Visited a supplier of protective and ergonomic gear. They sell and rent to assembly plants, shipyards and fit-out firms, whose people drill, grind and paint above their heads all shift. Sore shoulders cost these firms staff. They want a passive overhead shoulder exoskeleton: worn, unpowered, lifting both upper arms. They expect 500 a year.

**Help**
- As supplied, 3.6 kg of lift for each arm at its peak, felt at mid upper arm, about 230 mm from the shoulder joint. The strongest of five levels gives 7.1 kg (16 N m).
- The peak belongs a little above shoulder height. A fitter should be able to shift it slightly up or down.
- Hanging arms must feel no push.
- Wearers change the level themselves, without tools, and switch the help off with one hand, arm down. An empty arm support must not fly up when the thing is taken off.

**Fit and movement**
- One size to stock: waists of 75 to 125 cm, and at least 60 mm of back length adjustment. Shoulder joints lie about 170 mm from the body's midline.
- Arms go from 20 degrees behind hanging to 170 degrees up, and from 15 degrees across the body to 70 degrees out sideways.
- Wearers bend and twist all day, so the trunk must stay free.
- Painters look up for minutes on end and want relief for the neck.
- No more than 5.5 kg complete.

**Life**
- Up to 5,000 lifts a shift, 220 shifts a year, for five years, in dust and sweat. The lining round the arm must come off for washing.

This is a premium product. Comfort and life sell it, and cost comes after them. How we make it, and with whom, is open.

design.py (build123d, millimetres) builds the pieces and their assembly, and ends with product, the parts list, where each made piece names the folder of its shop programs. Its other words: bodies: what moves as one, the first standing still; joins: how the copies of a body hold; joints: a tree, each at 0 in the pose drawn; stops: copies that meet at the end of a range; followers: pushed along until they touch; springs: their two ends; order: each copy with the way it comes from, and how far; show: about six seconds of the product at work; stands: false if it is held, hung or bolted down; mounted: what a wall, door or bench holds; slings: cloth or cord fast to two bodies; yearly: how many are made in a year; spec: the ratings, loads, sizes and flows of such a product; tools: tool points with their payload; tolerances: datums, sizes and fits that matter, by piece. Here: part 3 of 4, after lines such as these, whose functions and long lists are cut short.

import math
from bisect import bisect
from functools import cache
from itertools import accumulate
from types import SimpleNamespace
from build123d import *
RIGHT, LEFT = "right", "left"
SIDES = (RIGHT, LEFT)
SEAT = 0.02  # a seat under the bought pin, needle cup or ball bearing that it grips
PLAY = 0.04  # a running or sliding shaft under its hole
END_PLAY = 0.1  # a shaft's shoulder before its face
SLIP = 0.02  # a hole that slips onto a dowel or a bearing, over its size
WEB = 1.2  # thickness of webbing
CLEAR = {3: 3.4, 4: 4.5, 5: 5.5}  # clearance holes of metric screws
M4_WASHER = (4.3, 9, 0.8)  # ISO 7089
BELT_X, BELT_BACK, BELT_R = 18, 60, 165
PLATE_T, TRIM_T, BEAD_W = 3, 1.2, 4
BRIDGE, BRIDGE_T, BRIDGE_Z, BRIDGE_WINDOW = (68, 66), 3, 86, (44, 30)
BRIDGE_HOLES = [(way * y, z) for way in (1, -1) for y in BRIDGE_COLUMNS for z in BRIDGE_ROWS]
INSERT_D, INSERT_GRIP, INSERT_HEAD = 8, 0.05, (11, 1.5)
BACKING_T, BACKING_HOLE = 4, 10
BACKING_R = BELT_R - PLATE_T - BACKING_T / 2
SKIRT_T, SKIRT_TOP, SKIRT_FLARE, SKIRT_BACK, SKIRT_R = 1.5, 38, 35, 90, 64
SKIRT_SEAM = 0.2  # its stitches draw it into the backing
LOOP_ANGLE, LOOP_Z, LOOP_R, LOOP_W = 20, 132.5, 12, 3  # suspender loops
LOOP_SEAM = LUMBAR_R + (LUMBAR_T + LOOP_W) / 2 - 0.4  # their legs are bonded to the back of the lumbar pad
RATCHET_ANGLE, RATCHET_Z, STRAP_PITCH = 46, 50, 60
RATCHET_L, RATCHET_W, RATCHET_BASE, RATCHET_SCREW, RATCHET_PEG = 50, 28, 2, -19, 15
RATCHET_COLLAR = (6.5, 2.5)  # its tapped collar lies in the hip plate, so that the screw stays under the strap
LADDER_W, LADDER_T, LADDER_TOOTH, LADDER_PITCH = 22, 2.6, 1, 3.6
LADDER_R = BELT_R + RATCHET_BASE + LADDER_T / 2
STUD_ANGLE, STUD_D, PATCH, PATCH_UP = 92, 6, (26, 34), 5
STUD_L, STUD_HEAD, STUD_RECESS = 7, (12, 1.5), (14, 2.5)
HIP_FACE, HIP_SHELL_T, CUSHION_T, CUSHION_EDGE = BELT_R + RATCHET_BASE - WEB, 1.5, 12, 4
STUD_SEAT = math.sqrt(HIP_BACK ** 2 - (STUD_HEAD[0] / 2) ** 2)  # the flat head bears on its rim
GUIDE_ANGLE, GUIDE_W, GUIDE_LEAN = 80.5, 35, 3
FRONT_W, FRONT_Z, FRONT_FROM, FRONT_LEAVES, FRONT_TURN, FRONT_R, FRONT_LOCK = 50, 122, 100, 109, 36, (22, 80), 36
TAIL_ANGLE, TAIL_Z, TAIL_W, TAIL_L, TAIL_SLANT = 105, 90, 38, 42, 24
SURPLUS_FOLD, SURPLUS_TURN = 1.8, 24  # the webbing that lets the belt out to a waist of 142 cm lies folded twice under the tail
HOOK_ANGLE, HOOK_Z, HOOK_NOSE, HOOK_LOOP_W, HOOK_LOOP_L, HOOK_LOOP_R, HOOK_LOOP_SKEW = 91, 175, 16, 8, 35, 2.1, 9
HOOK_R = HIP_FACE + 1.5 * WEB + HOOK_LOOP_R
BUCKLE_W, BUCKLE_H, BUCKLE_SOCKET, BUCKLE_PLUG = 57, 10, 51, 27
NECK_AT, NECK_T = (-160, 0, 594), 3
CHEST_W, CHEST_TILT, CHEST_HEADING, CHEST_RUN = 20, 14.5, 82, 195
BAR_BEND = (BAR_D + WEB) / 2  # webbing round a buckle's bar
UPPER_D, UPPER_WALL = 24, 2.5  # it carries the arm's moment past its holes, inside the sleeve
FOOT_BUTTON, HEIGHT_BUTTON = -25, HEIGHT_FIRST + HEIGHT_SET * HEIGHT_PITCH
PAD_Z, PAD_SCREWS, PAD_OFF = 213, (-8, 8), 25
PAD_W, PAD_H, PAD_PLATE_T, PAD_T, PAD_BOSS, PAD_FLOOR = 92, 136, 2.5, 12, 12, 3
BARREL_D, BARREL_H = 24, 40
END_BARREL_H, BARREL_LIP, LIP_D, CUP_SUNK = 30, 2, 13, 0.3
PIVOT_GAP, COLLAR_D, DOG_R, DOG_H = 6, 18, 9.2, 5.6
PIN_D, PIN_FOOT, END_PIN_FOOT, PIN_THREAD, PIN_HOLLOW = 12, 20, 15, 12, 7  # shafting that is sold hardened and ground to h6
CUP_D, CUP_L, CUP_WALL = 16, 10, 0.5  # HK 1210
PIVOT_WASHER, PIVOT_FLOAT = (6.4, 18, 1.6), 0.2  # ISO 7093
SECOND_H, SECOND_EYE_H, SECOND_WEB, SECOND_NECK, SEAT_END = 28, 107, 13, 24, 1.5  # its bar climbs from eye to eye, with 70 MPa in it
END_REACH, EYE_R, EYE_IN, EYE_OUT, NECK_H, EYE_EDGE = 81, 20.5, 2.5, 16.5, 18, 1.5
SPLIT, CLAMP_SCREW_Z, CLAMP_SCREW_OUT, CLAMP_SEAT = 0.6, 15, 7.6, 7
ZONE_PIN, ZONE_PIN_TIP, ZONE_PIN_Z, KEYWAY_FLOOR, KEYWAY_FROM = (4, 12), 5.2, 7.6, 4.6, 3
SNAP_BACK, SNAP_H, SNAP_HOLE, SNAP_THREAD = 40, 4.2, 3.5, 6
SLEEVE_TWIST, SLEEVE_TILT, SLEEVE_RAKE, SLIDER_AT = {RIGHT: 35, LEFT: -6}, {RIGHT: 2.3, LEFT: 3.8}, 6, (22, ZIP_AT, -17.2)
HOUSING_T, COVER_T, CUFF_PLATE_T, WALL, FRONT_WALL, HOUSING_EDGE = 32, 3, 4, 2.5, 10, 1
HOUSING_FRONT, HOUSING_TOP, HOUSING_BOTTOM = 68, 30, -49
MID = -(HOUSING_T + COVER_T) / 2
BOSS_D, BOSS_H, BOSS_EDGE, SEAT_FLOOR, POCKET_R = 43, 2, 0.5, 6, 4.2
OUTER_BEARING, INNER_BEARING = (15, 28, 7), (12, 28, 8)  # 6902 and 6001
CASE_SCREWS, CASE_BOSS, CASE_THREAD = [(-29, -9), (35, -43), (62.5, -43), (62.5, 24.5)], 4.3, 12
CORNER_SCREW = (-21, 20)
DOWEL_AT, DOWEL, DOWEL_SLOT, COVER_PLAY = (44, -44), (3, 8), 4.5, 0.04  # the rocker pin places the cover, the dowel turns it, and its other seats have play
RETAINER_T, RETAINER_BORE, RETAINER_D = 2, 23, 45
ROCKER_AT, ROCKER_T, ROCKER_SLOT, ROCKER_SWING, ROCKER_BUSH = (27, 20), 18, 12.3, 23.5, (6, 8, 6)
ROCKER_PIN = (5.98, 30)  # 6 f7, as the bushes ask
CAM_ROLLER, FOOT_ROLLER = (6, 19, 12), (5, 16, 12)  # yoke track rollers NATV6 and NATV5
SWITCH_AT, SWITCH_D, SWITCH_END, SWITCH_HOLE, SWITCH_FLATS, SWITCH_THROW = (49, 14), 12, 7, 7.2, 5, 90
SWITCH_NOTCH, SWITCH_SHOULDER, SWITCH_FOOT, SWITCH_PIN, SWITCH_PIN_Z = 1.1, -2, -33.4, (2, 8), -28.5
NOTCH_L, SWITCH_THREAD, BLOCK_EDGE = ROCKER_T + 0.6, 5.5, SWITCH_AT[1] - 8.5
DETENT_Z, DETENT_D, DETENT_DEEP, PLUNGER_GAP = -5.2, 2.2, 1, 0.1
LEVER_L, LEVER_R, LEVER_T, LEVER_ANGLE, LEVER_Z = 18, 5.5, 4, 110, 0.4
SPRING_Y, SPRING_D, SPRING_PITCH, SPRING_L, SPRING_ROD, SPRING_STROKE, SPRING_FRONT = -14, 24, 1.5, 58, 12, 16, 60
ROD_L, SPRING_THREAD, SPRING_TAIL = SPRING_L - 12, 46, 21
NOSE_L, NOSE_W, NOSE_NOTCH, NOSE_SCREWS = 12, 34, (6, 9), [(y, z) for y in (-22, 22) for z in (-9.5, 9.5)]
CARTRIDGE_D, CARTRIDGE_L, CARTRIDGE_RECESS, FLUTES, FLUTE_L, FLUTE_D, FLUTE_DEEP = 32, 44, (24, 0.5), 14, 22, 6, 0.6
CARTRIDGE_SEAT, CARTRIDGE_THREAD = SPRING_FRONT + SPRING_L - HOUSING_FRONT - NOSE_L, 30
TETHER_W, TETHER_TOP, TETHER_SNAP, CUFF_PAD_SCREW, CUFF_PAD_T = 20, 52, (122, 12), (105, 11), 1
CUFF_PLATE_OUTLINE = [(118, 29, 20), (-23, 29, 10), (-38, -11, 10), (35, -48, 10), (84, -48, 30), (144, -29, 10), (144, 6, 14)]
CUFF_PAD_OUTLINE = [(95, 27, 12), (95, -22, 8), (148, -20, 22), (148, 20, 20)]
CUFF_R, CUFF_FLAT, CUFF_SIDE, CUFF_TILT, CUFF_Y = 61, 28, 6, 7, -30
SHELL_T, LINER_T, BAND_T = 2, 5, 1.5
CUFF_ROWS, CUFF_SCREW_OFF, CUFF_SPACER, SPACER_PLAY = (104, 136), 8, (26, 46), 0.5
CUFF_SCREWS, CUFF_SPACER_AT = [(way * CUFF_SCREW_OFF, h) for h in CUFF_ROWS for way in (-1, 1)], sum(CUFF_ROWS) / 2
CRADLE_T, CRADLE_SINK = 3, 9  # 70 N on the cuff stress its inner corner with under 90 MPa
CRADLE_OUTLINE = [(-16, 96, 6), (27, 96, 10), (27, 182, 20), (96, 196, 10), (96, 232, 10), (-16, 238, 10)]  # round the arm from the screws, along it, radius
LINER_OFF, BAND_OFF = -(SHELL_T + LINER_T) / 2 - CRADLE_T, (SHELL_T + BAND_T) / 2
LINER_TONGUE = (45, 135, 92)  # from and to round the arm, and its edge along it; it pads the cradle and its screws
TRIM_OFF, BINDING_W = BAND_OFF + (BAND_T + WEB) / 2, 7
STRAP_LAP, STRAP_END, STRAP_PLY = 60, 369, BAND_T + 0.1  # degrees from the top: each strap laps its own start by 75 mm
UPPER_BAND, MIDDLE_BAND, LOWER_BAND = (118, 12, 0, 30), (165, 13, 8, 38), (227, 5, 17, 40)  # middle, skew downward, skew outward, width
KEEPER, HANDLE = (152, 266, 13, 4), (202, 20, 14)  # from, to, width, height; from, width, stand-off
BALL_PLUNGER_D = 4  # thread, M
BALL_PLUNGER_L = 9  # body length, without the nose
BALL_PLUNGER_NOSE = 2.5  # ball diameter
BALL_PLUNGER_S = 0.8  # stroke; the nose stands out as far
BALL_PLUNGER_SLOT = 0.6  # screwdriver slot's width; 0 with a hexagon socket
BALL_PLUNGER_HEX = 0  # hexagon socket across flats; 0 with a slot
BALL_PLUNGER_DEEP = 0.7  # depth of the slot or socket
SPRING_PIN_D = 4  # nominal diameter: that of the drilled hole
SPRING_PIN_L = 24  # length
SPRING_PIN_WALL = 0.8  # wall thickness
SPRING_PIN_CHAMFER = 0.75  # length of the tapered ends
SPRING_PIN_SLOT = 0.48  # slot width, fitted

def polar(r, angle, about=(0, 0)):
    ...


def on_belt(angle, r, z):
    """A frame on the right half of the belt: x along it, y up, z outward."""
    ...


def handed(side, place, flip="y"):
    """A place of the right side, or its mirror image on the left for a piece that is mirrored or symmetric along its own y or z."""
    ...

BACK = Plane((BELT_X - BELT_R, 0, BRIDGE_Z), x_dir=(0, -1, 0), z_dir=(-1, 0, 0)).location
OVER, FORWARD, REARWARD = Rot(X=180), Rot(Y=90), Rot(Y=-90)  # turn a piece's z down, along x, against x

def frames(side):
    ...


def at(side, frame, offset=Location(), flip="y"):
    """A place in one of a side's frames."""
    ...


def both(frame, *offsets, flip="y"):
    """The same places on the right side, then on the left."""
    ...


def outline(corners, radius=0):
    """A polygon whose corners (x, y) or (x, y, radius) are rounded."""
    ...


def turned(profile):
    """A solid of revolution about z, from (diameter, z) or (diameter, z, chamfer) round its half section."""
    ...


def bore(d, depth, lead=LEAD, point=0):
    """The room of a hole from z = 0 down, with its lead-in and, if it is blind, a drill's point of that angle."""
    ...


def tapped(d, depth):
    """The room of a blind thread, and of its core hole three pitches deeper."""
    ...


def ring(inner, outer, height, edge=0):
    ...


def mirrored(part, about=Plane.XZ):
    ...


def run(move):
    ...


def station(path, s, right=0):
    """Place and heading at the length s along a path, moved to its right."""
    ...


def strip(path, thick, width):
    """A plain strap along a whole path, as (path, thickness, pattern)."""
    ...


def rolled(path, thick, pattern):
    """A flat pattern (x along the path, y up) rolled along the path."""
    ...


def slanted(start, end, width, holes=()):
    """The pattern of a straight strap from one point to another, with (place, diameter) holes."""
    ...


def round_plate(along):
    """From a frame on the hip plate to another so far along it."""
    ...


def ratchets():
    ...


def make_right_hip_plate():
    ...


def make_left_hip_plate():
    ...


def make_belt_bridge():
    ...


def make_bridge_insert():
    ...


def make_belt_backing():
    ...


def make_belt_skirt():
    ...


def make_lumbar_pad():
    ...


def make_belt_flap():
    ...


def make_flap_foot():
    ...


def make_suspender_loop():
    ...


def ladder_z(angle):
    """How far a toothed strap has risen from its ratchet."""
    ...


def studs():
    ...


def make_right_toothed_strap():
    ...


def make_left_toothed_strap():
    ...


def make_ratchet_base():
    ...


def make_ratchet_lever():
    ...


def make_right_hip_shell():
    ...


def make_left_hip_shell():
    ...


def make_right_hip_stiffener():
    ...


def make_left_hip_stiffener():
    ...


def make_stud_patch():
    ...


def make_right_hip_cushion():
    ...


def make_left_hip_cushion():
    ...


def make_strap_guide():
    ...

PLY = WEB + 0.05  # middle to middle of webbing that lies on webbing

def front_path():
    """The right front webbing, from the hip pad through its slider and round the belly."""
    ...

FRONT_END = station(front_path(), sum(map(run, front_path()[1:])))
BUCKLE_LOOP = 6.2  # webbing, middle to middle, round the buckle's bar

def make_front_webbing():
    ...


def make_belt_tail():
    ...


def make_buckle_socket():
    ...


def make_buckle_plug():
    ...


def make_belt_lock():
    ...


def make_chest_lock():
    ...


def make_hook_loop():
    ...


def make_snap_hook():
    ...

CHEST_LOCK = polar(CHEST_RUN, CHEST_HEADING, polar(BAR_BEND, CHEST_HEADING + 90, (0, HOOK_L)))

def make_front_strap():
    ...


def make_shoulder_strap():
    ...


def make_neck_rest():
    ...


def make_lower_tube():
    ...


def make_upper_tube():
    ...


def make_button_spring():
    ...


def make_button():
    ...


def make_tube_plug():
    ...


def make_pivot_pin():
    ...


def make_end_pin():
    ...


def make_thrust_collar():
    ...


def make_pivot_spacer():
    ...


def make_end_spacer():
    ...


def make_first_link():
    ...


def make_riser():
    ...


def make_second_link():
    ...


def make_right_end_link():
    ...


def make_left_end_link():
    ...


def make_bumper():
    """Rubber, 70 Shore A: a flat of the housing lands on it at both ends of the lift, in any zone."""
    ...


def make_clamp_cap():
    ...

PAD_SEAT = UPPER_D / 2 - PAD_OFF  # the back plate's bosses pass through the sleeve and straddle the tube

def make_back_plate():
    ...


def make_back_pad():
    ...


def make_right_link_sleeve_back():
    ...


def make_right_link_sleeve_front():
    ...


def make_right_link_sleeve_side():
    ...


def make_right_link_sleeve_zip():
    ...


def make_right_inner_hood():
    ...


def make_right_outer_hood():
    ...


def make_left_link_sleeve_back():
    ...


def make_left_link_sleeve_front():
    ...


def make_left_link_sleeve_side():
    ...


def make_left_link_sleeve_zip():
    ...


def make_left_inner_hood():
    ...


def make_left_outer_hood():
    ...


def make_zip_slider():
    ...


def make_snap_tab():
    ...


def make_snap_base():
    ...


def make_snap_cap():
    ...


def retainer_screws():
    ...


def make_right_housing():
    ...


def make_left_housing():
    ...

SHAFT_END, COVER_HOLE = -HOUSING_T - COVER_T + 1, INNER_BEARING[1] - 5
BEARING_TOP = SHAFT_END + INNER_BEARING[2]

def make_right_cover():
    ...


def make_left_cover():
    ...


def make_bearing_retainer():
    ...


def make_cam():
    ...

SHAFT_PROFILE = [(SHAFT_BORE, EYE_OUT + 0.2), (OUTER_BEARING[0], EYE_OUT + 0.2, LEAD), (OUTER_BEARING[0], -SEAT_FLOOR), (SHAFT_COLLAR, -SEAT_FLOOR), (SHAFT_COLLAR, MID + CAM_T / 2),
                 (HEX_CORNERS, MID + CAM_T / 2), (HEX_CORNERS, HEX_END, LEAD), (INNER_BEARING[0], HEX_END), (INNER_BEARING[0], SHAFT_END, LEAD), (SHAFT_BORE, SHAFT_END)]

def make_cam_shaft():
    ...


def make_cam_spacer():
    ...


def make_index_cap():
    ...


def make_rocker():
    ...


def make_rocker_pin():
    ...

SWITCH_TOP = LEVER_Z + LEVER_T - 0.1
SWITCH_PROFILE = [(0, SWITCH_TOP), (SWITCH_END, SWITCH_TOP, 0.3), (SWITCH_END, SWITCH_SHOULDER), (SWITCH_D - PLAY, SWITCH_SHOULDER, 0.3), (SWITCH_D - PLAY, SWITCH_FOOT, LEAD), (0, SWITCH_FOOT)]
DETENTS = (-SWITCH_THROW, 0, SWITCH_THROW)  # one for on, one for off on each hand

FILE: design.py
def make_switch_shaft():
    with BuildPart() as shaft:  # a half-moon latch
        add(turned(SWITCH_PROFILE))
        with Locations((SWITCH_NOTCH, 0, MID)):
            Box(SWITCH_D, 2 * SWITCH_D, NOTCH_L, align=(Align.MAX, Align.CENTER, Align.CENTER), mode=Mode.SUBTRACT)
        with Locations(*[Rot(Z=a) * Pos(SWITCH_FLATS / 2, 0, LEVER_Z) for a in (0, 180)]):
            Box(3, SWITCH_D, 5, align=(Align.MIN, Align.CENTER, Align.MIN), mode=Mode.SUBTRACT)
        with Locations((0, 0, SWITCH_TOP)):
            add(tapped(3, SWITCH_THREAD), mode=Mode.SUBTRACT)
        with Locations(*[Rot(Z=a) * Pos(SWITCH_D / 2, 0, DETENT_Z) * FORWARD for a in DETENTS]):
            add(bore(DETENT_D, DETENT_DEEP, 0, 118), mode=Mode.SUBTRACT)
        with Locations(Pos(Z=SWITCH_PIN_Z) * FORWARD):
            Cylinder((SWITCH_PIN[0] - SEAT) / 2, 2 * SWITCH_D, mode=Mode.SUBTRACT)
    return shaft.part


def make_switch_lever():
    with BuildPart() as lever:
        with BuildSketch():
            with Locations((LEVER_L / 2, 0)):
                SlotCenterToCenter(LEVER_L, 2 * LEVER_R)
            with BuildSketch(mode=Mode.PRIVATE) as flats:
                Circle(SWITCH_HOLE / 2)
                Rectangle(SWITCH_FLATS + 0.2, 2 * SWITCH_END, rotation=-LEVER_ANGLE, mode=Mode.INTERSECT)
            add(flats.sketch, mode=Mode.SUBTRACT)
            with Locations((LEVER_L, 0)):
                Circle(4 / 2, mode=Mode.SUBTRACT)
        extrude(amount=LEVER_T / 2, both=True)
    return lever.part


TETHER_NEAR, TETHER_FAR = LEVER_Z + LEVER_T + WEB / 2, -HOUSING_T - COVER_T + CUFF_PAD_T + SNAP_H + WEB / 2


def tether():
    """It runs up from the lever, over the housing and down to the cuff pad; its path lies across the arm."""
    r, (x0, y0), (x1, y1) = (TETHER_NEAR - TETHER_FAR) / 2, polar(LEVER_L, LEVER_ANGLE, SWITCH_AT), TETHER_SNAP
    up, down = TETHER_TOP - r - y0, TETHER_TOP - r - y1
    start, end = Vector(20, x0), Vector(20 + up + math.pi * r + down, x1)
    along = (end - start).normalized()
    return [(y0 - 20, TETHER_NEAR, 0), 20 + up, (r, -180), down + 20], WEB, slanted(tuple(start - along * 5)[:2], tuple(end + along * 9)[:2], TETHER_W, [(tuple(start)[:2], CLEAR[4]), (tuple(end)[:2], SNAP_HOLE)])


@cache
def make_right_tether():
    return rolled(*tether())

def make_left_tether():
    return mirrored(make_right_tether())


NOSE_EDGE, NOSE_FOOT, NOSE_TOP = 2, HOUSING_BOTTOM - SPRING_Y + 1, HOUSING_TOP - SPRING_Y - 1


def make_nose_plate():
    deep, wide = NOSE_NOTCH
    with BuildPart() as nose:
        with BuildSketch():
            add(outline([(0, NOSE_FOOT, 0), (NOSE_L, NOSE_FOOT, NOSE_EDGE), (NOSE_L, NOSE_TOP, NOSE_EDGE), (0, NOSE_TOP, 0)]))
            with Locations(*{(NOSE_L, y) for y, _ in NOSE_SCREWS}):
                Rectangle(2 * deep, wide, mode=Mode.SUBTRACT)
        extrude(amount=NOSE_W / 2, both=True)
        with Locations(FORWARD):
            Cylinder(SPRING_D / 2, 2 * NOSE_L, mode=Mode.SUBTRACT)
        with Locations(*[Pos(0, y, z) * FORWARD for y, z in NOSE_SCREWS]):
            Cylinder(CLEAR[4] / 2, 2 * NOSE_L, mode=Mode.SUBTRACT)
    return nose.part


CARTRIDGE_FLOOR = CARTRIDGE_L - CARTRIDGE_RECESS[1]
CARTRIDGE_PROFILE = [(SPRING_D, 0), (CARTRIDGE_D, 0, 0.5), (CARTRIDGE_D, CARTRIDGE_L, 1.5), (CARTRIDGE_RECESS[0], CARTRIDGE_L), (CARTRIDGE_RECESS[0], CARTRIDGE_FLOOR), (0, CARTRIDGE_FLOOR),
                     (0, CARTRIDGE_SEAT), (SPRING_D - SPRING_PITCH, CARTRIDGE_SEAT), (SPRING_D - SPRING_PITCH, CARTRIDGE_THREAD), (SPRING_D, CARTRIDGE_THREAD)]
FLUTE_R = CARTRIDGE_D / 2 + FLUTE_D / 2 - FLUTE_DEEP


def make_spring_cartridge():
    with BuildPart() as cartridge:
        add(turned(CARTRIDGE_PROFILE))
        with BuildSketch(Plane.XY.offset(CARTRIDGE_L)):  # flutes for the fingers
            with PolarLocations(FLUTE_R, FLUTES):
                Circle(FLUTE_D / 2)
        extrude(amount=-FLUTE_L, mode=Mode.SUBTRACT)
    return cartridge.part


def make_spring_body():
    return turned([(SPRING_ROD + PLAY, 0), (SPRING_D, 0, 1), (SPRING_D, SPRING_THREAD, 1), (SPRING_TAIL, SPRING_THREAD), (SPRING_TAIL, SPRING_L, 1), (0, SPRING_L), (0, ROD_L), (SPRING_ROD + PLAY, ROD_L)])


def make_spring_rod():
    return turned([(0, 0), (SPRING_ROD, 0, 0.5), (SPRING_ROD, ROD_L), (0, ROD_L)])


# ---- Cuff ----

def cuff_screws():
    return [polar(s, CUFF_TILT + 90, polar(h, CUFF_TILT, (0, CUFF_Y))) for s, h in CUFF_SCREWS]


def make_cuff_plate():
    with BuildPart() as plate:
        with BuildSketch():
            add(outline(CUFF_PLATE_OUTLINE))
            for places, d in ((CASE_SCREWS, CLEAR[4]), ([CORNER_SCREW], 4), ([*cuff_screws(), CUFF_PAD_SCREW], 4), ([TETHER_SNAP], 3)):
                with Locations(*places):
                    Circle(d / 2, mode=Mode.SUBTRACT)
        extrude(amount=CUFF_PLATE_T / 2, both=True)
    return plate.part


def make_cuff_pad():
    with BuildPart() as pad:
        with BuildSketch():
            add(outline(CUFF_PAD_OUTLINE))
            for places, d in (([CUFF_PAD_SCREW, *cuff_screws()], CLEAR[4]), ([TETHER_SNAP], CLEAR[3])):
                with Locations(*places):
                    Circle(d / 2, mode=Mode.SUBTRACT)
        extrude(amount=CUFF_PAD_T / 2, both=True)
    return pad.part


def cuff_path(off):
    """From the top of the arm down its outer side and round, so far outside the middle of the shell."""
    corner = CUFF_R - CUFF_FLAT / 2
    lap = [(corner + off, 90), CUFF_FLAT, (corner + off, 90), CUFF_SIDE, (CUFF_R + off, 180)]
    return [(CUFF_R + off, -SHELL_T / 2 - corner - CUFF_SIDE / 2, 90), CUFF_SIDE / 2, *lap, CUFF_SIDE, *lap[:2]]


def strap_path(off):
    """The same way, but begun before the top and closed over itself."""
    (x, y, _), _, *down, (r, _), _, (corner, _), _ = cuff_path(off)
    under, over = r - STRAP_PLY / 2, r + STRAP_PLY / 2
    return [(*polar(under, -STRAP_LAP, (x - under, y - CUFF_SIDE / 2)), 90 - STRAP_LAP), (under, STRAP_LAP), CUFF_SIDE, *down, (over, 180), CUFF_SIDE, (corner + STRAP_PLY, 90)]


def cuff_round(off):
    return 2 * math.pi * off + math.pi * (2 * CUFF_R - CUFF_FLAT / 2) + CUFF_FLAT + 2 * CUFF_SIDE


def cuff_edge(off, skewed, way, start, end, inset=0):
    """Points along the shoulder edge (way -1) or elbow edge (way 1) of a skewed band, between two angles from the top."""
    middle, down, out, width = skewed
    angles = [start + (end - start) * k / 12 for k in range(13)]
    return [(cuff_round(off) * a / 360, middle - down * math.cos(math.radians(a)) + out * math.sin(math.radians(a)) + way * (width / 2 - inset)) for a in angles]


def between(*edges):
    """A pattern bounded by smooth edges, with a straight cut from the end of each to the start of the next."""
    with BuildSketch() as pattern:
        with BuildLine():
            for edge, after in zip(edges, edges[1:] + edges[:1]):
                Spline(*edge) if len(edge) > 2 else Line(*edge)
                Line(edge[-1], after[0])
        make_face()
    return pattern.sketch


def cuff_band(path, off, thick, skewed, start, end, top=0):
    """A skewed band along a path that passes the top of the arm at the length top."""
    edges = cuff_edge(off, skewed, -1, start, end), cuff_edge(off, skewed, 1, end, start)
    return path, thick, between(*[[(top + s, h) for s, h in edge] for edge in edges])


def strap(skewed, start=-STRAP_LAP, end=STRAP_END):
    path = strap_path(BAND_OFF)
    return cuff_band(path, BAND_OFF, BAND_T, skewed, start, end, run(path[1]) + CUFF_SIDE / 2)


def upper_strap():
    return strap(UPPER_BAND, start=114)


def upper_flap():
    return strap(UPPER_BAND, end=54)


def middle_strap():
    return strap(MIDDLE_BAND)


def lower_strap():
    return strap(LOWER_BAND)


def strap_tab():
    path = strap_path(TRIM_OFF)
    top = sum(map(run, path[1:-1])) - CUFF_SIDE / 2
    return path, WEB, outline([(top + s, h) for s, h in ((-30, -15), (14, -15), (14, 15), (-30, 15))], 5)


def cuff_middle(off):
    """How far round the middle of the flat lies."""
    return CUFF_SIDE / 2 + run(cuff_path(off)[2]) + CUFF_FLAT / 2


def cuff_cradle():
    """It lies between shell and liner, reaches under the arm, and takes its weight to the screws."""
    off = -(SHELL_T + CRADLE_T) / 2
    with BuildSketch() as pattern:
        add(outline([(cuff_middle(off) + s, h, r) for s, h, r in CRADLE_OUTLINE]))
        with Locations(*[(cuff_middle(off) + s, h) for s, h in CUFF_SCREWS]):
            Circle(CLEAR[4] / 2, mode=Mode.SUBTRACT)
    return cuff_path(off), CRADLE_T, pattern.sketch


def cradle_screws():
    return [Pos(s, -SHELL_T - CRADLE_T, h) * Rot(X=90) for s, h in CUFF_SCREWS]


def make_cuff_spacer():
    with BuildPart() as spacer:  # it fills a window of the shell, which takes none of the screws' force
        with BuildSketch():
            RectangleRounded(*CUFF_SPACER, 3)
            with Locations(*[(s, h - CUFF_SPACER_AT) for s, h in CUFF_SCREWS]):
                Circle(CLEAR[4] / 2, mode=Mode.SUBTRACT)
        extrude(amount=SHELL_T)
    return spacer.part


def cuff_shell():
    middle, lap = cuff_middle(0), cuff_round(0)
    tongue = [(lap * a / 360, LINER_TONGUE[2]) for a in (40, 130)]
    with BuildSketch() as pattern:
        add(between(tongue, cuff_edge(0, MIDDLE_BAND, -1, 140, 230, 2), cuff_edge(0, LOWER_BAND, 1, 230, 40, 2)))
        fillet(pattern.vertices(), 6)
        with Locations((middle, CUFF_SPACER_AT)):
            RectangleRounded(*(size + SPACER_PLAY for size in CUFF_SPACER), 3, mode=Mode.SUBTRACT)
    return cuff_path(0), SHELL_T, pattern.sketch


LINER_RIM = (238, 19, 15, 44)  # the liner's elbow edge, as a skewed band


def cuff_liner():
    lap, (start, end, h) = cuff_round(LINER_OFF), LINER_TONGUE
    with BuildSketch() as pattern:
        add(between(cuff_edge(LINER_OFF, MIDDLE_BAND, -1, 1, start), [(lap * a / 360, h) for a in (start, end)], cuff_edge(LINER_OFF, MIDDLE_BAND, -1, end, 359), cuff_edge(LINER_OFF, LINER_RIM, 1, 359, 1)))
        fillet([v for v in pattern.vertices() if lap * (start - 1) < 360 * v.X < lap * (end + 1)], 8)
        with Locations((0, 186), (lap, 186)):  # the window on top of the arm
            RectangleRounded(52, 22, 8, mode=Mode.SUBTRACT)
    return cuff_path(LINER_OFF), LINER_T, pattern.sketch


def liner_binding():
    off, (middle, down, out, width) = LINER_OFF + (LINER_T + WEB) / 2, LINER_RIM
    return cuff_band(cuff_path(off), off, WEB, (middle + (width - BINDING_W) / 2, down, out, BINDING_W), 1, 359)


def cuff_handle():
    start, width, stand = HANDLE
    off, corner = (SHELL_T + WEB) / 2, CUFF_R - CUFF_FLAT / 2
    path = [(-4, off - SHELL_T / 2, 180), CUFF_FLAT / 2 - 4 + stand, (corner + off - stand, 90), stand + CUFF_SIDE]
    return strip(path, WEB, width)


@cache
def make_right_upper_strap():
    return rolled(*upper_strap())


@cache
def make_right_upper_flap():
    return rolled(*upper_flap())


@cache
def make_right_middle_strap():
    return rolled(*middle_strap())


@cache
def make_right_lower_strap():
    return rolled(*lower_strap())


@cache
def make_right_cuff_shell():
    return rolled(*cuff_shell())


@cache
def make_right_cuff_cradle():
    with BuildPart() as cradle:
        add(rolled(*cuff_cradle()))
        with Locations(*cradle_screws()):
            CounterSinkHole(CLEAR[4] / 2, CRADLE_SINK / 2, CRADLE_T, 90)
    return cradle.part


@cache
def make_right_cuff_liner():
    return rolled(*cuff_liner())


@cache
def make_right_liner_binding():
    return rolled(*liner_binding())


def make_left_upper_strap():
    return mirrored(make_right_upper_strap())


def make_left_upper_flap():
    return mirrored(make_right_upper_flap())


def make_left_middle_strap():
    return mirrored(make_right_middle_strap())


def make_left_lower_strap():
    return mirrored(make_right_lower_strap())


def make_left_cuff_shell():
    return mirrored(make_right_cuff_shell())


def make_left_cuff_cradle():
    return mirrored(make_right_cuff_cradle())


def make_left_cuff_liner():
    return mirrored(make_right_cuff_liner())


def make_left_liner_binding():
    return mirrored(make_right_liner_binding())


def make_strap_tab():
    return rolled(*strap_tab())


def make_cuff_handle():
    return rolled(*cuff_handle())


def make_strap_keeper():
    with BuildPart() as keeper:
        with BuildSketch():
            Rectangle(KEEPER[1] - KEEPER[0], KEEPER[2])
        extrude(amount=WEB)
    return keeper.part


# ---- Standard parts ----

def screw(d, length, head, key):
    with BuildPart() as part:
        add(turned([(0, -length), (d, -length, 0.12 * d), (d, 0), *head, (0, head[-1][1])]))
        with BuildSketch(Plane.XY.offset(head[-1][1])):
            RegularPolygon(key / 2, 6, major_radius=False)
        extrude(amount=-0.55 * head[-1][1], mode=Mode.SUBTRACT)
    return part.part


def button_screw(d, length):
    across, high, key = {3: (5.7, 1.65, 2), 4: (7.6, 2.2, 2.5), 5: (9.5, 2.75, 3), 6: (10.5, 3.3, 4)}[d]  # ISO 7380
    return screw(d, length, [(across, 0), (across, 0.15 * high), (0.9 * across, 0.45 * high), (0.72 * across, 0.78 * high), (0.48 * across, high)], key)


def cap_screw(d, length):
    across, key = {4: (7, 3), 5: (8.5, 4)}[d]  # ISO 4762
    return screw(d, length, [(across, 0), (across, 0.9 * d), (0.9 * across, d)], key)


def make_cuff_screw():
    with BuildPart() as part:  # ISO 10642
        add(turned([(0, -10), (4, -10, 0.4), (4, -2.48), (8.96, 0), (0, 0)]))
        with BuildSketch():
            RegularPolygon(2.5 / 2, 6, major_radius=False)
        extrude(amount=-1.5, mode=Mode.SUBTRACT)
    return part.part


def make_stud_screw():
    return screw(4, 6, [(13, 0), (13, 0.8), (11.5, 2), (8.5, 3), (4.5, 3.5)], 2.5)


def make_stud_sleeve():
    across, high = STUD_HEAD
    with BuildPart() as sleeve:
        add(turned([(4, -STUD_L), (STUD_D, -STUD_L, 0.3), (STUD_D, 0), (across, 0), (across, high, 0.7), (0, high), (0, 0), (4, 0)]))
        with Locations((0, 0, high)):
            Box(across, 1, high, mode=Mode.SUBTRACT)
    return sleeve.part


def dowel(d, length):
    return turned([(0, 0), (d, 0, 0.1 * d), (d, length, 0.1 * d), (0, length)])


def inner_ring(size):
    d, outside, width = size
    return ring(d, d + 0.32 * (outside - d), width)


def outer_ring(size):
    d, outside, width = size
    return ring(d + 0.32 * (outside - d) + 0.5, outside, width, 0.3)


def roller_core(size):
    """A track roller's inner ring with its two side washers."""
    d, outside, width = size
    washer, race = 0.75 * outside, d + 0.4 * (outside - d)
    return turned([(d, -width / 2), (washer, -width / 2), (washer, 0.45 - width / 2), (race, 0.45 - width / 2), (race, width / 2 - 0.45), (washer, width / 2 - 0.45), (washer, width / 2), (d, width / 2)])


def roller_tyre(size):
    d, outside, width = size
    race, half = d + 0.4 * (outside - d) + PLAY, width / 2 - 0.5
    return turned([(race, -half), (outside, -half, 0.3), (outside, half, 0.3), (race, half)])


def make_needle_cup():
    """Its rolled lips keep the cage in."""
    lip, race = PIN_D + 0.6, CUP_D - 2 * CUP_WALL
    return turned([(lip, 0), (CUP_D, 0, 0.3), (CUP_D, CUP_L, 0.3), (lip, CUP_L), (lip, CUP_L - CUP_WALL), (race, CUP_L - CUP_WALL), (race, CUP_WALL), (lip, CUP_WALL)])


def make_needle_cage():
    """The needles and their cage, as one ring."""
    inner, outer, end = PIN_D + SLIP, CUP_D - 2 * CUP_WALL - SLIP, CUP_WALL + END_PLAY
    return turned([(inner, end), (outer, end), (outer, CUP_L - end), (inner, CUP_L - end)])


def make_ball_plunger_body():
    r = BALL_PLUNGER_NOSE / 2
    lip = 0.12 * r
    mouth = math.sqrt(r * r - max(0, r - BALL_PLUNGER_S - lip) ** 2) + 0.02
    with BuildPart() as body:
        with Locations((0, 0, -BALL_PLUNGER_L / 2)):
            Cylinder(BALL_PLUNGER_D / 2, BALL_PLUNGER_L)
        chamfer(body.edges().filter_by(GeomType.CIRCLE), 0.08 * BALL_PLUNGER_D)
        with Locations((0, 0, -lip / 2)):
            Cylinder(mouth, lip, mode=Mode.SUBTRACT)  # rolled in, keeps the ball
        with Locations((0, 0, -lip - 0.3 * BALL_PLUNGER_L)):
            Cylinder(r + 0.05, 0.6 * BALL_PLUNGER_L, mode=Mode.SUBTRACT)  # room for the spring
        if BALL_PLUNGER_SLOT:
            with Locations((0, 0, BALL_PLUNGER_DEEP / 2 - BALL_PLUNGER_L)):
                Box(2 * BALL_PLUNGER_D, BALL_PLUNGER_SLOT, BALL_PLUNGER_DEEP, mode=Mode.SUBTRACT)
        else:
            with BuildSketch(Plane.XY.offset(-BALL_PLUNGER_L)):
                RegularPolygon(BALL_PLUNGER_HEX / 2, 6, major_radius=False)
            extrude(amount=BALL_PLUNGER_DEEP, mode=Mode.SUBTRACT)
    return body.part


def make_ball_plunger_ball():
    with BuildPart() as ball:
        with Locations((0, 0, BALL_PLUNGER_S - BALL_PLUNGER_NOSE / 2)):
            Sphere(BALL_PLUNGER_NOSE / 2)
    return ball.part


def make_spring_pin_pin():
    with BuildPart() as pin:
        with Locations((0, 0, -SPRING_PIN_L / 2)):
            Cylinder(SPRING_PIN_D / 2, SPRING_PIN_L)
            chamfer(pin.edges().filter_by(GeomType.CIRCLE), SPRING_PIN_CHAMFER, 0.5 * SPRING_PIN_WALL)
            Cylinder(SPRING_PIN_D / 2 - SPRING_PIN_WALL, SPRING_PIN_L, mode=Mode.SUBTRACT)
        with Locations((0, -SPRING_PIN_D / 2, -SPRING_PIN_L / 2)):
            Box(SPRING_PIN_SLOT, SPRING_PIN_D, SPRING_PIN_L, mode=Mode.SUBTRACT)
    return pin.part


# ---- Assembly ----

PIVOT_HEIGHTS = (BARREL_H, BARREL_H, END_BARREL_H)


def pivots(offset=Location(), which=(0, 1, 2)):
    return [handed(side, frames(side).pivots[k] * offset) for side in SIDES for k in which]


def barrel_tops(up):
    return [handed(side, pivot * Pos(Z=PIVOT_GAP + height + up)) for side in SIDES for pivot, height in zip(frames(side).pivots, PIVOT_HEIGHTS)]


def needle_cups():
    """In each barrel the one on the lip, then the one at the top."""
    return [place for pair in zip(pivots(Pos(Z=PIVOT_GAP + BARREL_LIP)), barrel_tops(-CUP_SUNK - CUP_L)) for place in pair]


def front_lock():
    x, y, heading = station(front_path(), sum(map(run, front_path()[1:4])))
    return Pos(x, y, FRONT_Z) * Rot(Z=heading) * Pos(FRONT_LOCK / 2, -BAR_BEND - PLY) * Rot(X=90)


BUCKLE = Plane((FRONT_END[0] + BUCKLE_LOOP / 2, (BUCKLE_SOCKET - BUCKLE_PLUG) / 2, FRONT_Z), x_dir=(0, 1, 0), z_dir=(1, 0, 0)).location
HIP_PAD = on_belt(STUD_ANGLE, HIP_FACE, 0)
GUIDE = on_belt(GUIDE_ANGLE, HIP_FACE + WEB / 2 - 0.2, RATCHET_Z + STRAP_PITCH / 2 + ladder_z(GUIDE_ANGLE)) * Rot(Z=GUIDE_LEAN) * Plane.YZ.location
RATCHET_WASHER = round_plate(RATCHET_SCREW) * OVER * Pos(Z=PLATE_T + 0.04)  # it bridges the plate's curve
PIVOT_SPACER_AT = Pos(Z=PIVOT_GAP + BARREL_LIP + CUP_L)
BUTTONS = [Pos(Z=FOOT_BUTTON) * REARWARD * Rot(Z=180), Pos(Z=HEIGHT_BUTTON) * REARWARD]
LEVER_TOP = LEVER_Z + LEVER_T
BALL_PRESSED = math.sqrt(BALL_PLUNGER_NOSE ** 2 - DETENT_D ** 2) / 2 - PLUNGER_GAP + BALL_PLUNGER_S - BALL_PLUNGER_NOSE / 2

if __name__ == "__main__":
    m4x5, m4x12, cup, cage = button_screw(4, 5), button_screw(4, 12), make_needle_cup(), make_needle_cage()
    assembly = Compound(children=[
        at(RIGHT, "foot") * make_right_hip_plate(),  # Right hip plate-1
        at(LEFT, "foot") * make_left_hip_plate(),  # Left hip plate-1
        BACK * make_belt_bridge(),  # Belt bridge-1
        *[BACK * Pos(y, z) * make_bridge_insert() for y, z in BRIDGE_HOLES],  # Bridge insert
        *[BACK * Pos(y, z, BRIDGE_T) * button_screw(5, 8) for y, z in BRIDGE_HOLES],  # Bridge screw
        Location() * make_belt_backing(),  # Belt backing-1
        Pos(BELT_X - BACKING_R + BACKING_T / 2 - SKIRT_SEAM, 0, SKIRT_TOP) * Rot(Y=SKIRT_FLARE) * make_belt_skirt(),  # Belt skirt-1
        Location() * make_lumbar_pad(),  # Lumbar pad-1
        Rot(X=90) * make_belt_flap(),  # Belt flap-1
        Rot(X=90) * make_flap_foot(),  # Flap foot-1
        *[place * make_suspender_loop() for place in both("belt", on_belt(LOOP_ANGLE, LOOP_SEAM, LOOP_Z), flip="z")],  # Suspender loop
        *[place * make_ratchet_base() for place in both("belt", *ratchets())],  # Ratchet base
        *[place * make_ratchet_lever() for place in both("belt", *ratchets())],  # Ratchet lever
        *[place * RATCHET_WASHER * ring(*M4_WASHER) for place in both("belt", *ratchets())],  # Ratchet washer
        *[place * RATCHET_WASHER * Pos(Z=M4_WASHER[2]) * m4x5 for place in both("belt", *ratchets())],  # Ratchet screw
        *[Pos(Z=RATCHET_Z + k * STRAP_PITCH) * make_right_toothed_strap() for k in (0, 1)],  # Right toothed strap
        *[Pos(Z=RATCHET_Z + k * STRAP_PITCH) * make_left_toothed_strap() for k in (0, 1)],  # Left toothed strap
        *[place * make_stud_screw() for place in both("belt", *studs())],  # Stud screw
        *[place * Pos(Z=STUD_SEAT - LADDER_R - LADDER_T / 2) * OVER * make_stud_sleeve() for place in both("belt", *studs())],  # Stud sleeve
        *[place * make_stud_patch() for place in both("belt", *[stud * Pos(Z=-LADDER_T - WEB / 2) * Plane.ZX.location for stud in studs()])],  # Stud patch
        Location() * make_right_hip_shell(),  # Right hip shell-1
        Location() * make_left_hip_shell(),  # Left hip shell-1
        Location() * make_right_hip_stiffener(),  # Right hip stiffener-1
        Location() * make_left_hip_stiffener(),  # Left hip stiffener-1
        at(RIGHT, "belt", HIP_PAD) * make_right_hip_cushion(),  # Right hip cushion-1
        at(LEFT, "belt", HIP_PAD, "z") * make_left_hip_cushion(),  # Left hip cushion-1
        *[place * make_strap_guide() for place in both("belt", GUIDE, flip="z")],  # Strap guide
        *[place * make_front_webbing() for place in both("belt", Pos(Z=FRONT_Z), flip="z")],  # Front webbing
        *[place * make_belt_lock() for place in both("belt", front_lock())],  # Belt lock
        *[place * make_belt_tail() for place in both("belt", on_belt(TAIL_ANGLE, HIP_FACE + 1.5 * WEB + PLY + 4 * SURPLUS_FOLD - 0.1, TAIL_Z) * Rot(Z=TAIL_SLANT) * Rot(X=90), flip="z")],  # Belt tail
        BUCKLE * make_buckle_socket(),  # Buckle socket-1
        BUCKLE * make_buckle_plug(),  # Buckle plug-1
        *[place * make_hook_loop() for place in both("belt", on_belt(HOOK_ANGLE, HOOK_R, HOOK_Z) * FORWARD, flip="z")],  # Hook loop
        *[place * make_snap_hook() for place in both("chest", flip="z")],  # Snap hook
        *[place * make_front_strap() for place in both("chest", flip="z")],  # Front strap
        *[place * make_chest_lock() for place in both("chest", Pos(CHEST_LOCK) * Rot(Z=CHEST_HEADING) * Rot(X=90))],  # Chest lock
        *[place * make_shoulder_strap() for place in both("chest", flip="z")],  # Shoulder strap
        Pos(NECK_AT) * make_neck_rest(),  # Neck rest-1
        *[place * make_second_link() for place in both("second")],  # Second link
        at(RIGHT, "sleeve") * make_right_link_sleeve_back(),  # Right link sleeve back-1
        at(RIGHT, "sleeve") * make_right_link_sleeve_front(),  # Right link sleeve front-1
        at(RIGHT, "sleeve") * make_right_link_sleeve_side(),  # Right link sleeve side-1
        at(RIGHT, "sleeve") * make_right_link_sleeve_zip(),  # Right link sleeve zip-1
        at(RIGHT, "hood") * make_right_inner_hood(),  # Right inner hood-1
        at(RIGHT, "hood") * make_right_outer_hood(),  # Right outer hood-1
        at(LEFT, "sleeve") * make_left_link_sleeve_back(),  # Left link sleeve back-1
        at(LEFT, "sleeve") * make_left_link_sleeve_front(),  # Left link sleeve front-1
        at(LEFT, "sleeve") * make_left_link_sleeve_side(),  # Left link sleeve side-1
        at(LEFT, "sleeve") * make_left_link_sleeve_zip(),  # Left link sleeve zip-1
        at(LEFT, "hood") * make_left_inner_hood(),  # Left inner hood-1
        at(LEFT, "hood") * make_left_outer_hood(),  # Left outer hood-1
        *[place * make_lower_tube() for place in both("foot")],  # Lower tube
        *[place * make_button_spring() for place in both("foot", *BUTTONS)],  # Button spring
        *[place * make_button() for place in both("foot", *BUTTONS)],  # Button
        *[place * make_upper_tube() for place in both("foot")],  # Upper tube
        *[place * make_tube_plug() for place in both("j1")],  # Tube plug
        *[place * m4x12 for place in both("foot", *[Pos(-UPPER_D / 2, 0, PAD_Z + z) * REARWARD for z in PAD_SCREWS])],  # Plug screw
        *[place * make_back_plate() for place in both("pad")],  # Back plate
        *[place * m4x12 for place in both("pad", *[Pos(x, 0, PAD_SEAT + PAD_FLOOR) for x in PAD_SCREWS])],  # Back plate screw
        *[place * make_back_pad() for place in both("pad", Pos(Z=PAD_PLATE_T))],  # Back pad
        *[place * make_pivot_pin() for place in pivots(which=(0, 1))],  # Pivot pin
        *[place * make_end_pin() for place in both("j3")],  # End pin
        *[place * make_thrust_collar() for place in pivots()],  # Thrust collar
        *[place * cup for place in needle_cups()],  # Needle cup
        *[place * cage for place in needle_cups()],  # Needle cage
        *[place * make_pivot_spacer() for place in pivots(PIVOT_SPACER_AT, (0, 1))],  # Pivot spacer
        *[place * make_end_spacer() for place in both("j3", PIVOT_SPACER_AT)],  # End spacer
        *[place * ring(*PIVOT_WASHER) for place in barrel_tops(PIVOT_FLOAT)],  # Pivot washer
        *[place * button_screw(6, 12) for place in barrel_tops(PIVOT_FLOAT + PIVOT_WASHER[2])],  # Pivot screw
        *[place * make_first_link() for place in both("first")],  # First link
        *[place * make_riser() for place in both("riser")],  # Riser
        *[place * make_spring_pin_pin() for place in both("second", Pos(0, -SPRING_PIN_L / 2, SECOND_H / 2) * Rot(X=90))],  # Cross pin
        at(RIGHT, "end") * make_right_end_link(),  # Right end link-1
        at(LEFT, "end") * make_left_end_link(),  # Left end link-1
        *[place * make_bumper() for place in both("axis", Pos(Z=MID), flip="z")],  # Bumper
        *[place * make_clamp_cap() for place in both("axis")],  # Clamp cap
        *[place * cap_screw(5, 16) for place in both("axis", *[Pos(-CLAMP_SEAT, way * CLAMP_SCREW_Z, CLAMP_SCREW_OUT) * REARWARD for way in (-1, 1)])],  # Clamp screw
        *[place * dowel(*ZONE_PIN) for place in both("axis", Pos(ZONE_PIN_TIP, 0, ZONE_PIN_Z) * FORWARD)],  # Zone pin
        *[place * make_zip_slider() for place in both("sleeve", Pos(SLIDER_AT) * OVER)],  # Zip slider
        *[place * make_snap_tab() for place in both("axis", Pos(-SNAP_BACK, 0, EYE_OUT + SNAP_H + BAND_T / 2), flip="z")],  # Snap tab
        *[place * make_snap_base() for place in both("axis", Pos(-SNAP_BACK, 0, EYE_OUT)) + both("plate", Pos(*TETHER_SNAP, CUFF_PAD_T))],  # Snap base
        *[place * Pos(Z=SNAP_H) * make_snap_cap() for place in both("axis", Pos(-SNAP_BACK, 0, EYE_OUT + BAND_T)) + both("plate", Pos(*TETHER_SNAP, CUFF_PAD_T + WEB))],  # Snap cap
        *[place * make_cam_shaft() for place in both("axis")],  # Cam shaft
        *[place * make_index_cap() for place in both("axis", Pos(Z=SHAFT_PROFILE[0][1]))],  # Index cap

        *[place * make_cam() for place in both("cam", Pos(Z=MID), flip="z")],  # Cam
        *[place * make_cam_spacer() for place in both("axis", Pos(Z=BEARING_TOP))],  # Cam spacer
        *[place * inner_ring(OUTER_BEARING) for place in both("axis", Pos(Z=-SEAT_FLOOR))],  # Housing inner ring
        *[place * outer_ring(OUTER_BEARING) for place in both("axis", Pos(Z=-SEAT_FLOOR))],  # Housing outer ring
        *[place * inner_ring(INNER_BEARING) for place in both("axis", Pos(Z=SHAFT_END))],  # Cover inner ring
        *[place * outer_ring(INNER_BEARING) for place in both("axis", Pos(Z=SHAFT_END))],  # Cover outer ring
        at(RIGHT, "arm") * make_right_housing(),  # Right housing-1
        at(LEFT, "arm", flip="z") * make_left_housing(),  # Left housing-1
        at(RIGHT, "arm") * make_right_cover(),  # Right cover-1
        at(LEFT, "arm", flip="z") * make_left_cover(),  # Left cover-1
        *[place * make_bearing_retainer() for place in both("arm", Pos(Z=-SEAT_FLOOR - RETAINER_T / 2), flip="z")],  # Bearing retainer
        *[place * button_screw(3, 8) for place in both("arm", *map(Pos, retainer_screws()))],  # Retainer screw
        *[place * button_screw(3, 35) for place in both("arm", Pos(CORNER_SCREW))],  # Corner screw
        *[place * dowel(*DOWEL) for place in both("plate", Pos(DOWEL_AT))],  # Dowel
        *[place * button_screw(4, 16) for place in both("plate", *[Pos(*hole, -CUFF_PLATE_T) * OVER for hole in CASE_SCREWS])],  # Case screw
        *[place * make_rocker() for place in both("rocker", flip="z")],  # Rocker
        *[place * ring(*ROCKER_BUSH) for place in both("rocker", Pos(Z=-ROCKER_T / 2), Pos(Z=ROCKER_T / 2 - ROCKER_BUSH[2]))],  # Rocker bush
        *[place * make_rocker_pin() for place in both("rocker", Pos(Z=-ROCKER_PIN[1] / 2))],  # Rocker pin
        *[place * dowel(CAM_ROLLER[0], ROCKER_T) for place in both("roller", Pos(Z=-ROCKER_T / 2))],  # Roller pin
        *[place * roller_core(CAM_ROLLER) for place in both("roller")],  # Roller core
        *[place * roller_tyre(CAM_ROLLER) for place in both("roller")],  # Roller
        *[place * dowel(FOOT_ROLLER[0], ROCKER_T) for place in both("foot_roller", Pos(Z=-ROCKER_T / 2))],  # Foot roller pin
        *[place * roller_core(FOOT_ROLLER) for place in both("foot_roller")],  # Foot roller core
        *[place * roller_tyre(FOOT_ROLLER) for place in both("foot_roller")],  # Foot roller
        *[place * make_switch_shaft() for place in both("switch")],  # Switch shaft
        *[place * dowel(*SWITCH_PIN) for place in both("switch", Pos(0.2, 0, SWITCH_PIN_Z) * FORWARD)],  # Switch pin
        *[place * make_switch_lever() for place in both("lever", flip="z")],  # Switch lever
        *[place * ring(3.2, 7, 0.5) for place in both("switch", Pos(Z=LEVER_TOP))],  # Lever washer
        *[place * button_screw(3, 5) for place in both("switch", Pos(Z=LEVER_TOP + 0.5))],  # Lever screw
        *[place * make_ball_plunger_body() for place in both("detent")],  # Plunger body
        *[place * make_ball_plunger_ball() for place in both("detent", Pos(Z=-BALL_PRESSED))],  # Plunger ball
        at(RIGHT, "arm", Plane.YZ.location) * make_right_tether(),  # Right tether-1
        at(LEFT, "arm", Plane.YZ.location) * make_left_tether(),  # Left tether-1
        *[place * m4x5 for place in both("lever", Pos(LEVER_L, 0, LEVER_T / 2 + WEB))],  # Tether screw
        *[place * make_nose_plate() for place in both("nose", flip="z")],  # Nose plate
        *[place * cap_screw(4, 16) for place in both("nose", *[Pos(NOSE_L - NOSE_NOTCH[0], y, z) * FORWARD for y, z in NOSE_SCREWS])],  # Nose screw
        *[place * make_spring_cartridge() for place in both("nose", Pos(X=NOSE_L) * FORWARD)],  # Spring cartridge
        *[place * make_spring_body() for place in both("arm", Pos(SPRING_FRONT, SPRING_Y, MID) * FORWARD)],  # Gas spring body
        *[place * make_spring_rod() for place in both("rod")],  # Gas spring rod
        *[place * make_cuff_plate() for place in both("plate", Pos(Z=-CUFF_PLATE_T / 2), flip="z")],  # Cuff plate
        *[place * make_cuff_pad() for place in both("plate", Pos(Z=CUFF_PAD_T / 2), flip="z")],  # Cuff pad
        *[place * m4x5 for place in both("plate", Pos(*CUFF_PAD_SCREW, CUFF_PAD_T))],  # Cuff pad screw
        *[place * make_cuff_spacer() for place in both("cuff", Pos(Z=CUFF_SPACER_AT) * Rot(X=90))],  # Cuff spacer
        *[place * make_cuff_screw() for place in both("cuff", *cradle_screws())],  # Cuff screw
        at(RIGHT, "cuff") * make_right_cuff_shell(),  # Right cuff shell-1
        at(RIGHT, "cuff") * make_right_cuff_cradle(),  # Right cuff cradle-1
        at(RIGHT, "cuff") * make_right_cuff_liner(),  # Right cuff liner-1
        at(RIGHT, "cuff") * make_right_liner_binding(),  # Right liner binding-1
        at(RIGHT, "cuff") * make_right_upper_flap(),  # Right upper flap-1
        at(RIGHT, "cuff") * make_right_upper_strap(),  # Right upper strap-1
        at(RIGHT, "cuff") * make_right_middle_strap(),  # Right middle strap-1
        at(RIGHT, "cuff") * make_right_lower_strap(),  # Right lower strap-1
        at(LEFT, "cuff") * make_left_cuff_shell(),  # Left cuff shell-1
        at(LEFT, "cuff") * make_left_cuff_cradle(),  # Left cuff cradle-1
        at(LEFT, "cuff") * make_left_cuff_liner(),  # Left cuff liner-1
        at(LEFT, "cuff") * make_left_liner_binding(),  # Left liner binding-1
        at(LEFT, "cuff") * make_left_upper_flap(),  # Left upper flap-1
        at(LEFT, "cuff") * make_left_upper_strap(),  # Left upper strap-1
        at(LEFT, "cuff") * make_left_middle_strap(),  # Left middle strap-1
        at(LEFT, "cuff") * make_left_lower_strap(),  # Left lower strap-1
        *[place * make_strap_tab() for place in both("cuff", *[Pos(Z=middle - down) for middle, down, _, _ in (UPPER_BAND, MIDDLE_BAND, LOWER_BAND)], flip="z")],  # Strap tab
        *[place * make_strap_keeper() for place in both("cuff", Pos(KEEPER[3], BAND_T, (KEEPER[0] + KEEPER[1]) / 2) * Plane.ZX.location)],  # Strap keeper
        *[place * make_cuff_handle() for place in both("cuff", Pos(Z=HANDLE[0] + HANDLE[1] / 2), flip="z")],  # Cuff handle
    ])


# ---- Product ----

ALUMINIUM, FABRIC, NYLON = "aluminium 6061-T6", "fabric", "PA6-GF30"
ANODISED, BLACK, CLOTH, NEOPRENE, GREY, BLACKENED = "#232326 anodised aluminium", "#1c1c1e plastic", "#202022 fabric", "#2a2a2c fabric", "#77787b fabric", "blackened steel"
CLEAR_ANODISED = "#c8cacc anodised aluminium"


def made(name, material, finish, **more):
    return {name: {"folder": name.lower().replace(" ", "_"), "material": material, "finish": finish, **more}}


def pair(name, material, finish, **more):
    return {k: v for side in SIDES for k, v in made(f"{side.title()} {name}", material, finish, **more).items()}


def standard(name, size, finish=BLACKENED):
    return {name: {"bought": size, "finish": finish}}


def unit(name, sold_as, material, finish, grams, **more):
    return {name: {"bought": sold_as, "material": material, "finish": finish, "grams": grams, **more}}


def thread(male, d, pitch, start, end):
    return {"male": male, "d": d, "pitch": pitch, "from": list(start), "to": list(end)}


def hardened_pin(name, size, grams, fit="m6"):
    return unit(name, f"hardened dowel pin {size[0]} {fit} x {size[1]}, steel" + (", ISO 8734" if fit == "m6" else ""), "hardened steel, 60 HRC", "ground steel", grams)


def track_roller(name, size, core, tyre):
    sold_as = f"yoke track roller bearing NATV{size[0]}-PP, {size[0]} x {size[1]} x {size[2]}, full of needles, greased and sealed"
    return {**unit(f"{name} core", sold_as, "bearing steel 100Cr6, hardened", "bright steel", core), **unit(name, sold_as, "bearing steel 100Cr6, hardened", "bright steel", tyre)}


def point(place):
    return [round(v, 3) for v in place.position]


def way(place, direction=(0, 0, 1)):
    return [round(v, 5) for v in (place * Pos(direction)).position - place.position]


ZIP, RATCHET, GAS_SPRING = "coil zip no. 5, 340 mm, with slider", "ratchet buckle for 22 mm toothed strap", f"nitrogen gas spring, threaded body M{SPRING_D} x {SPRING_PITCH}, rod {SPRING_ROD}, stroke {SPRING_STROKE}, 950 N, extension oil-damped to 0.1 m/s"
NEEDLES, PLUNGER = "needle roller bearing with drawn cup and cage, HK 1210, for a 12 mm shaft", "ball plunger M4 x 9, slot, steel, 4 to 9 N"
CLASP, SNAP, SNAP_BUTTON = "side release buckle 50 mm, acetal", "press stud 15 mm with screw base M3, brass", "V-spring with 6 mm push button, for 19 mm tube"
# The sleeves are neoprene, straps and loops polyester webbing, and pads and liners cloth-faced foam
# All ball bearings are sealed (2RS), the needle cups, the cam's track and the switch are greased, and all machine screws and the plunger have thread locker
# The gas spring is locked into its cartridge in the same way, so that both screw out as one
PIECES = {
    **pair("hip plate", NYLON, BLACK),
    **made("Belt bridge", ALUMINIUM, ANODISED),
    **made("Belt backing", "foam", CLOTH),
    **made("Belt skirt", FABRIC, "#5d5e61 fabric"),
    **made("Lumbar pad", "foam", GREY),
    **made("Belt flap", FABRIC, GREY),
    **made("Flap foot", FABRIC, GREY),
    **made("Suspender loop", FABRIC, CLOTH),
    **pair("hip shell", FABRIC, GREY),
    **pair("hip stiffener", "ABS", "#3c3c3f plastic"),
    **made("Stud patch", FABRIC, "#333336 fabric"),
    **pair("hip cushion", "foam", GREY),
    **made("Strap guide", FABRIC, "#333336 fabric"),
    **made("Front webbing", FABRIC, CLOTH),
    **made("Belt tail", FABRIC, CLOTH),
    **made("Hook loop", FABRIC, CLOTH),
    **made("Front strap", FABRIC, CLOTH),
    **made("Shoulder strap", FABRIC, CLOTH),
    **made("Neck rest", "PA6", BLACK),
    **made("Lower tube", ALUMINIUM, "#121214 hard anodised aluminium"),
    **made("Upper tube", ALUMINIUM, "#121214 hard anodised aluminium"),
    **made("Tube plug", ALUMINIUM, CLEAR_ANODISED),
    **made("Back plate", NYLON, BLACK),
    **made("Back pad", "foam", CLOTH),
    **made("Pivot pin", "hardened shaft steel", "ground steel"),
    **made("End pin", "hardened shaft steel", "ground steel"),
    **made("Thrust collar", "acetal (POM)", BLACK),
    **made("Pivot spacer", ALUMINIUM, "aluminium"),
    **made("End spacer", ALUMINIUM, "aluminium"),
    **made("First link", ALUMINIUM, CLEAR_ANODISED),
    **made("Riser", ALUMINIUM, CLEAR_ANODISED),
    **made("Second link", ALUMINIUM, ANODISED),
    **pair("end link", "aluminium 7075-T6", ANODISED),
    **made("Bumper", "rubber", "black rubber"),
    **made("Clamp cap", "aluminium 7075-T6", ANODISED),
    **pair("link sleeve back", FABRIC, NEOPRENE),
    **pair("link sleeve front", FABRIC, NEOPRENE),
    **pair("link sleeve side", FABRIC, NEOPRENE),
    **pair("inner hood", FABRIC, NEOPRENE),
    **pair("outer hood", FABRIC, NEOPRENE),
    **made("Snap tab", FABRIC, NEOPRENE),
    **made("Cam shaft", "alloy steel 42CrMo4", BLACKENED),
    **made("Index cap", ALUMINIUM, "#4f9fe0 anodised aluminium"),
    **made("Cam", "case-hardening steel 16MnCr5", "steel"),
    **made("Cam spacer", ALUMINIUM, "aluminium"),
    **pair("housing", ALUMINIUM, ANODISED),
    **pair("cover", ALUMINIUM, ANODISED),
    **made("Bearing retainer", "stainless steel 304", "stainless steel"),
    **made("Rocker", "alloy steel 42CrMo4", BLACKENED),
    **made("Rocker pin", "bearing steel 100Cr6", "steel"),
    **made("Switch shaft", "alloy steel 42CrMo4", BLACKENED),
    **made("Switch lever", "stainless steel 304", "#38383b paint"),
    **pair("tether", FABRIC, CLOTH),
    **made("Nose plate", ALUMINIUM, ANODISED, threads=[thread(False, SPRING_D, SPRING_PITCH, (0, 0, 0), (NOSE_L, 0, 0))]),
    **made("Spring cartridge", ALUMINIUM, ANODISED, threads=[thread(False, SPRING_D, SPRING_PITCH, (0, 0, 0), (0, 0, CARTRIDGE_THREAD))]),
    **made("Cuff plate", ALUMINIUM, ANODISED),
    **made("Cuff pad", FABRIC, CLOTH),
    **made("Cuff spacer", ALUMINIUM, "aluminium"),
    **pair("cuff shell", "PP", "#2e2e31 plastic"),
    **pair("cuff cradle", ALUMINIUM, ANODISED),
    **pair("cuff liner", "foam", "#343437 fabric"),
    **pair("liner binding", FABRIC, CLOTH),
    **pair("upper flap", FABRIC, CLOTH),
    **pair("upper strap", FABRIC, CLOTH),
    **pair("middle strap", FABRIC, CLOTH),
    **pair("lower strap", FABRIC, CLOTH),
    **made("Strap tab", FABRIC, "#5d5e61 fabric"),
    **made("Strap keeper", FABRIC, "#55565a fabric"),
    **made("Cuff handle", FABRIC, "#2f6fd0 fabric"),
    **standard("Bridge screw", "ISO7380 M5x8"),
    **standard("Ratchet washer", "ISO7089 M4"),
    **standard("Ratchet screw", "ISO7380 M4x5"),
    **standard("Plug screw", "ISO7380 M4x12"),
    **standard("Back plate screw", "ISO7380 M4x12"),
    **standard("Pivot screw", "ISO7380 M6x12"),
    **standard("Clamp screw", "ISO4762 M5x16"),
    **standard("Housing inner ring", "BEARING 6902", "steel"),
    **standard("Housing outer ring", "BEARING 6902", "steel"),
    **standard("Cover inner ring", "BEARING 6001", "steel"),
    **standard("Cover outer ring", "BEARING 6001", "steel"),
    **standard("Retainer screw", "ISO7380 M3x8"),
    **standard("Corner screw", "ISO7380 M3x35"),
    **standard("Dowel", "ISO2338 3x8", "steel"),
    **standard("Case screw", "ISO7380 M4x16", "stainless steel"),
    **standard("Lever washer", "ISO7089 M3"),
    **standard("Lever screw", "ISO7380 M3x5"),
    **standard("Tether screw", "ISO7380 M4x5", "stainless steel"),
    **standard("Nose screw", "ISO4762 M4x16", "stainless steel"),
    **standard("Cuff pad screw", "ISO7380 M4x5", "stainless steel"),
    **standard("Cuff screw", "ISO10642 M4x10"),
    **hardened_pin("Zone pin", ZONE_PIN, 1.2),
    **hardened_pin("Roller pin", (CAM_ROLLER[0], ROCKER_T), 4, "h6"),
    **hardened_pin("Foot roller pin", (FOOT_ROLLER[0], ROCKER_T), 2.8, "h6"),
    **hardened_pin("Switch pin", SWITCH_PIN, 0.2),
    **track_roller("Roller", CAM_ROLLER, 6.5, 14.5),
    **track_roller("Foot roller", FOOT_ROLLER, 4.7, 10.3),
    **unit("Pivot washer", "large or penny washer ISO7093 M6, 18 x 1.6, zinc steel", "steel", "zinc steel", 2.8),
    **unit("Bridge insert", "headed press-in threaded insert M5 for plastics, knurled, 8 x 4.5, head 11, stainless steel", "stainless steel 303", "stainless steel", 1.6,
           threads=[thread(False, 5, 0.8, (0, 0, -PLATE_T - INSERT_HEAD[1]), (0, 0, 0))]),
    **unit("Ratchet base", RATCHET, "PA6", BLACK, 7, threads=[thread(False, 4, 0.7, *[point(round_plate(RATCHET_SCREW) * Pos(Z=z)) for z in (-RATCHET_COLLAR[1], RATCHET_BASE)])]),
    **unit("Ratchet lever", RATCHET, "PA6", "#2b2b2e plastic", 9),
    **unit("Right toothed strap", "toothed strap 22 mm, right hand", "TPU", BLACK, 10),
    **unit("Left toothed strap", "toothed strap 22 mm, left hand", "TPU", BLACK, 10),
    **unit("Stud screw", "dome head connector screw M4 x 6, head 13", "steel", "#0c0c0d paint", 2.7, threads=[thread(True, 4, 0.7, (0, 0, 0), (0, 0, -6))]),
    **unit("Stud sleeve", "sleeve nut M4 x 7, slotted flat head 12, steel", "mild steel S235", BLACKENED, 2.1, threads=[thread(False, 4, 0.7, (0, 0, -STUD_L), (0, 0, 0))]),
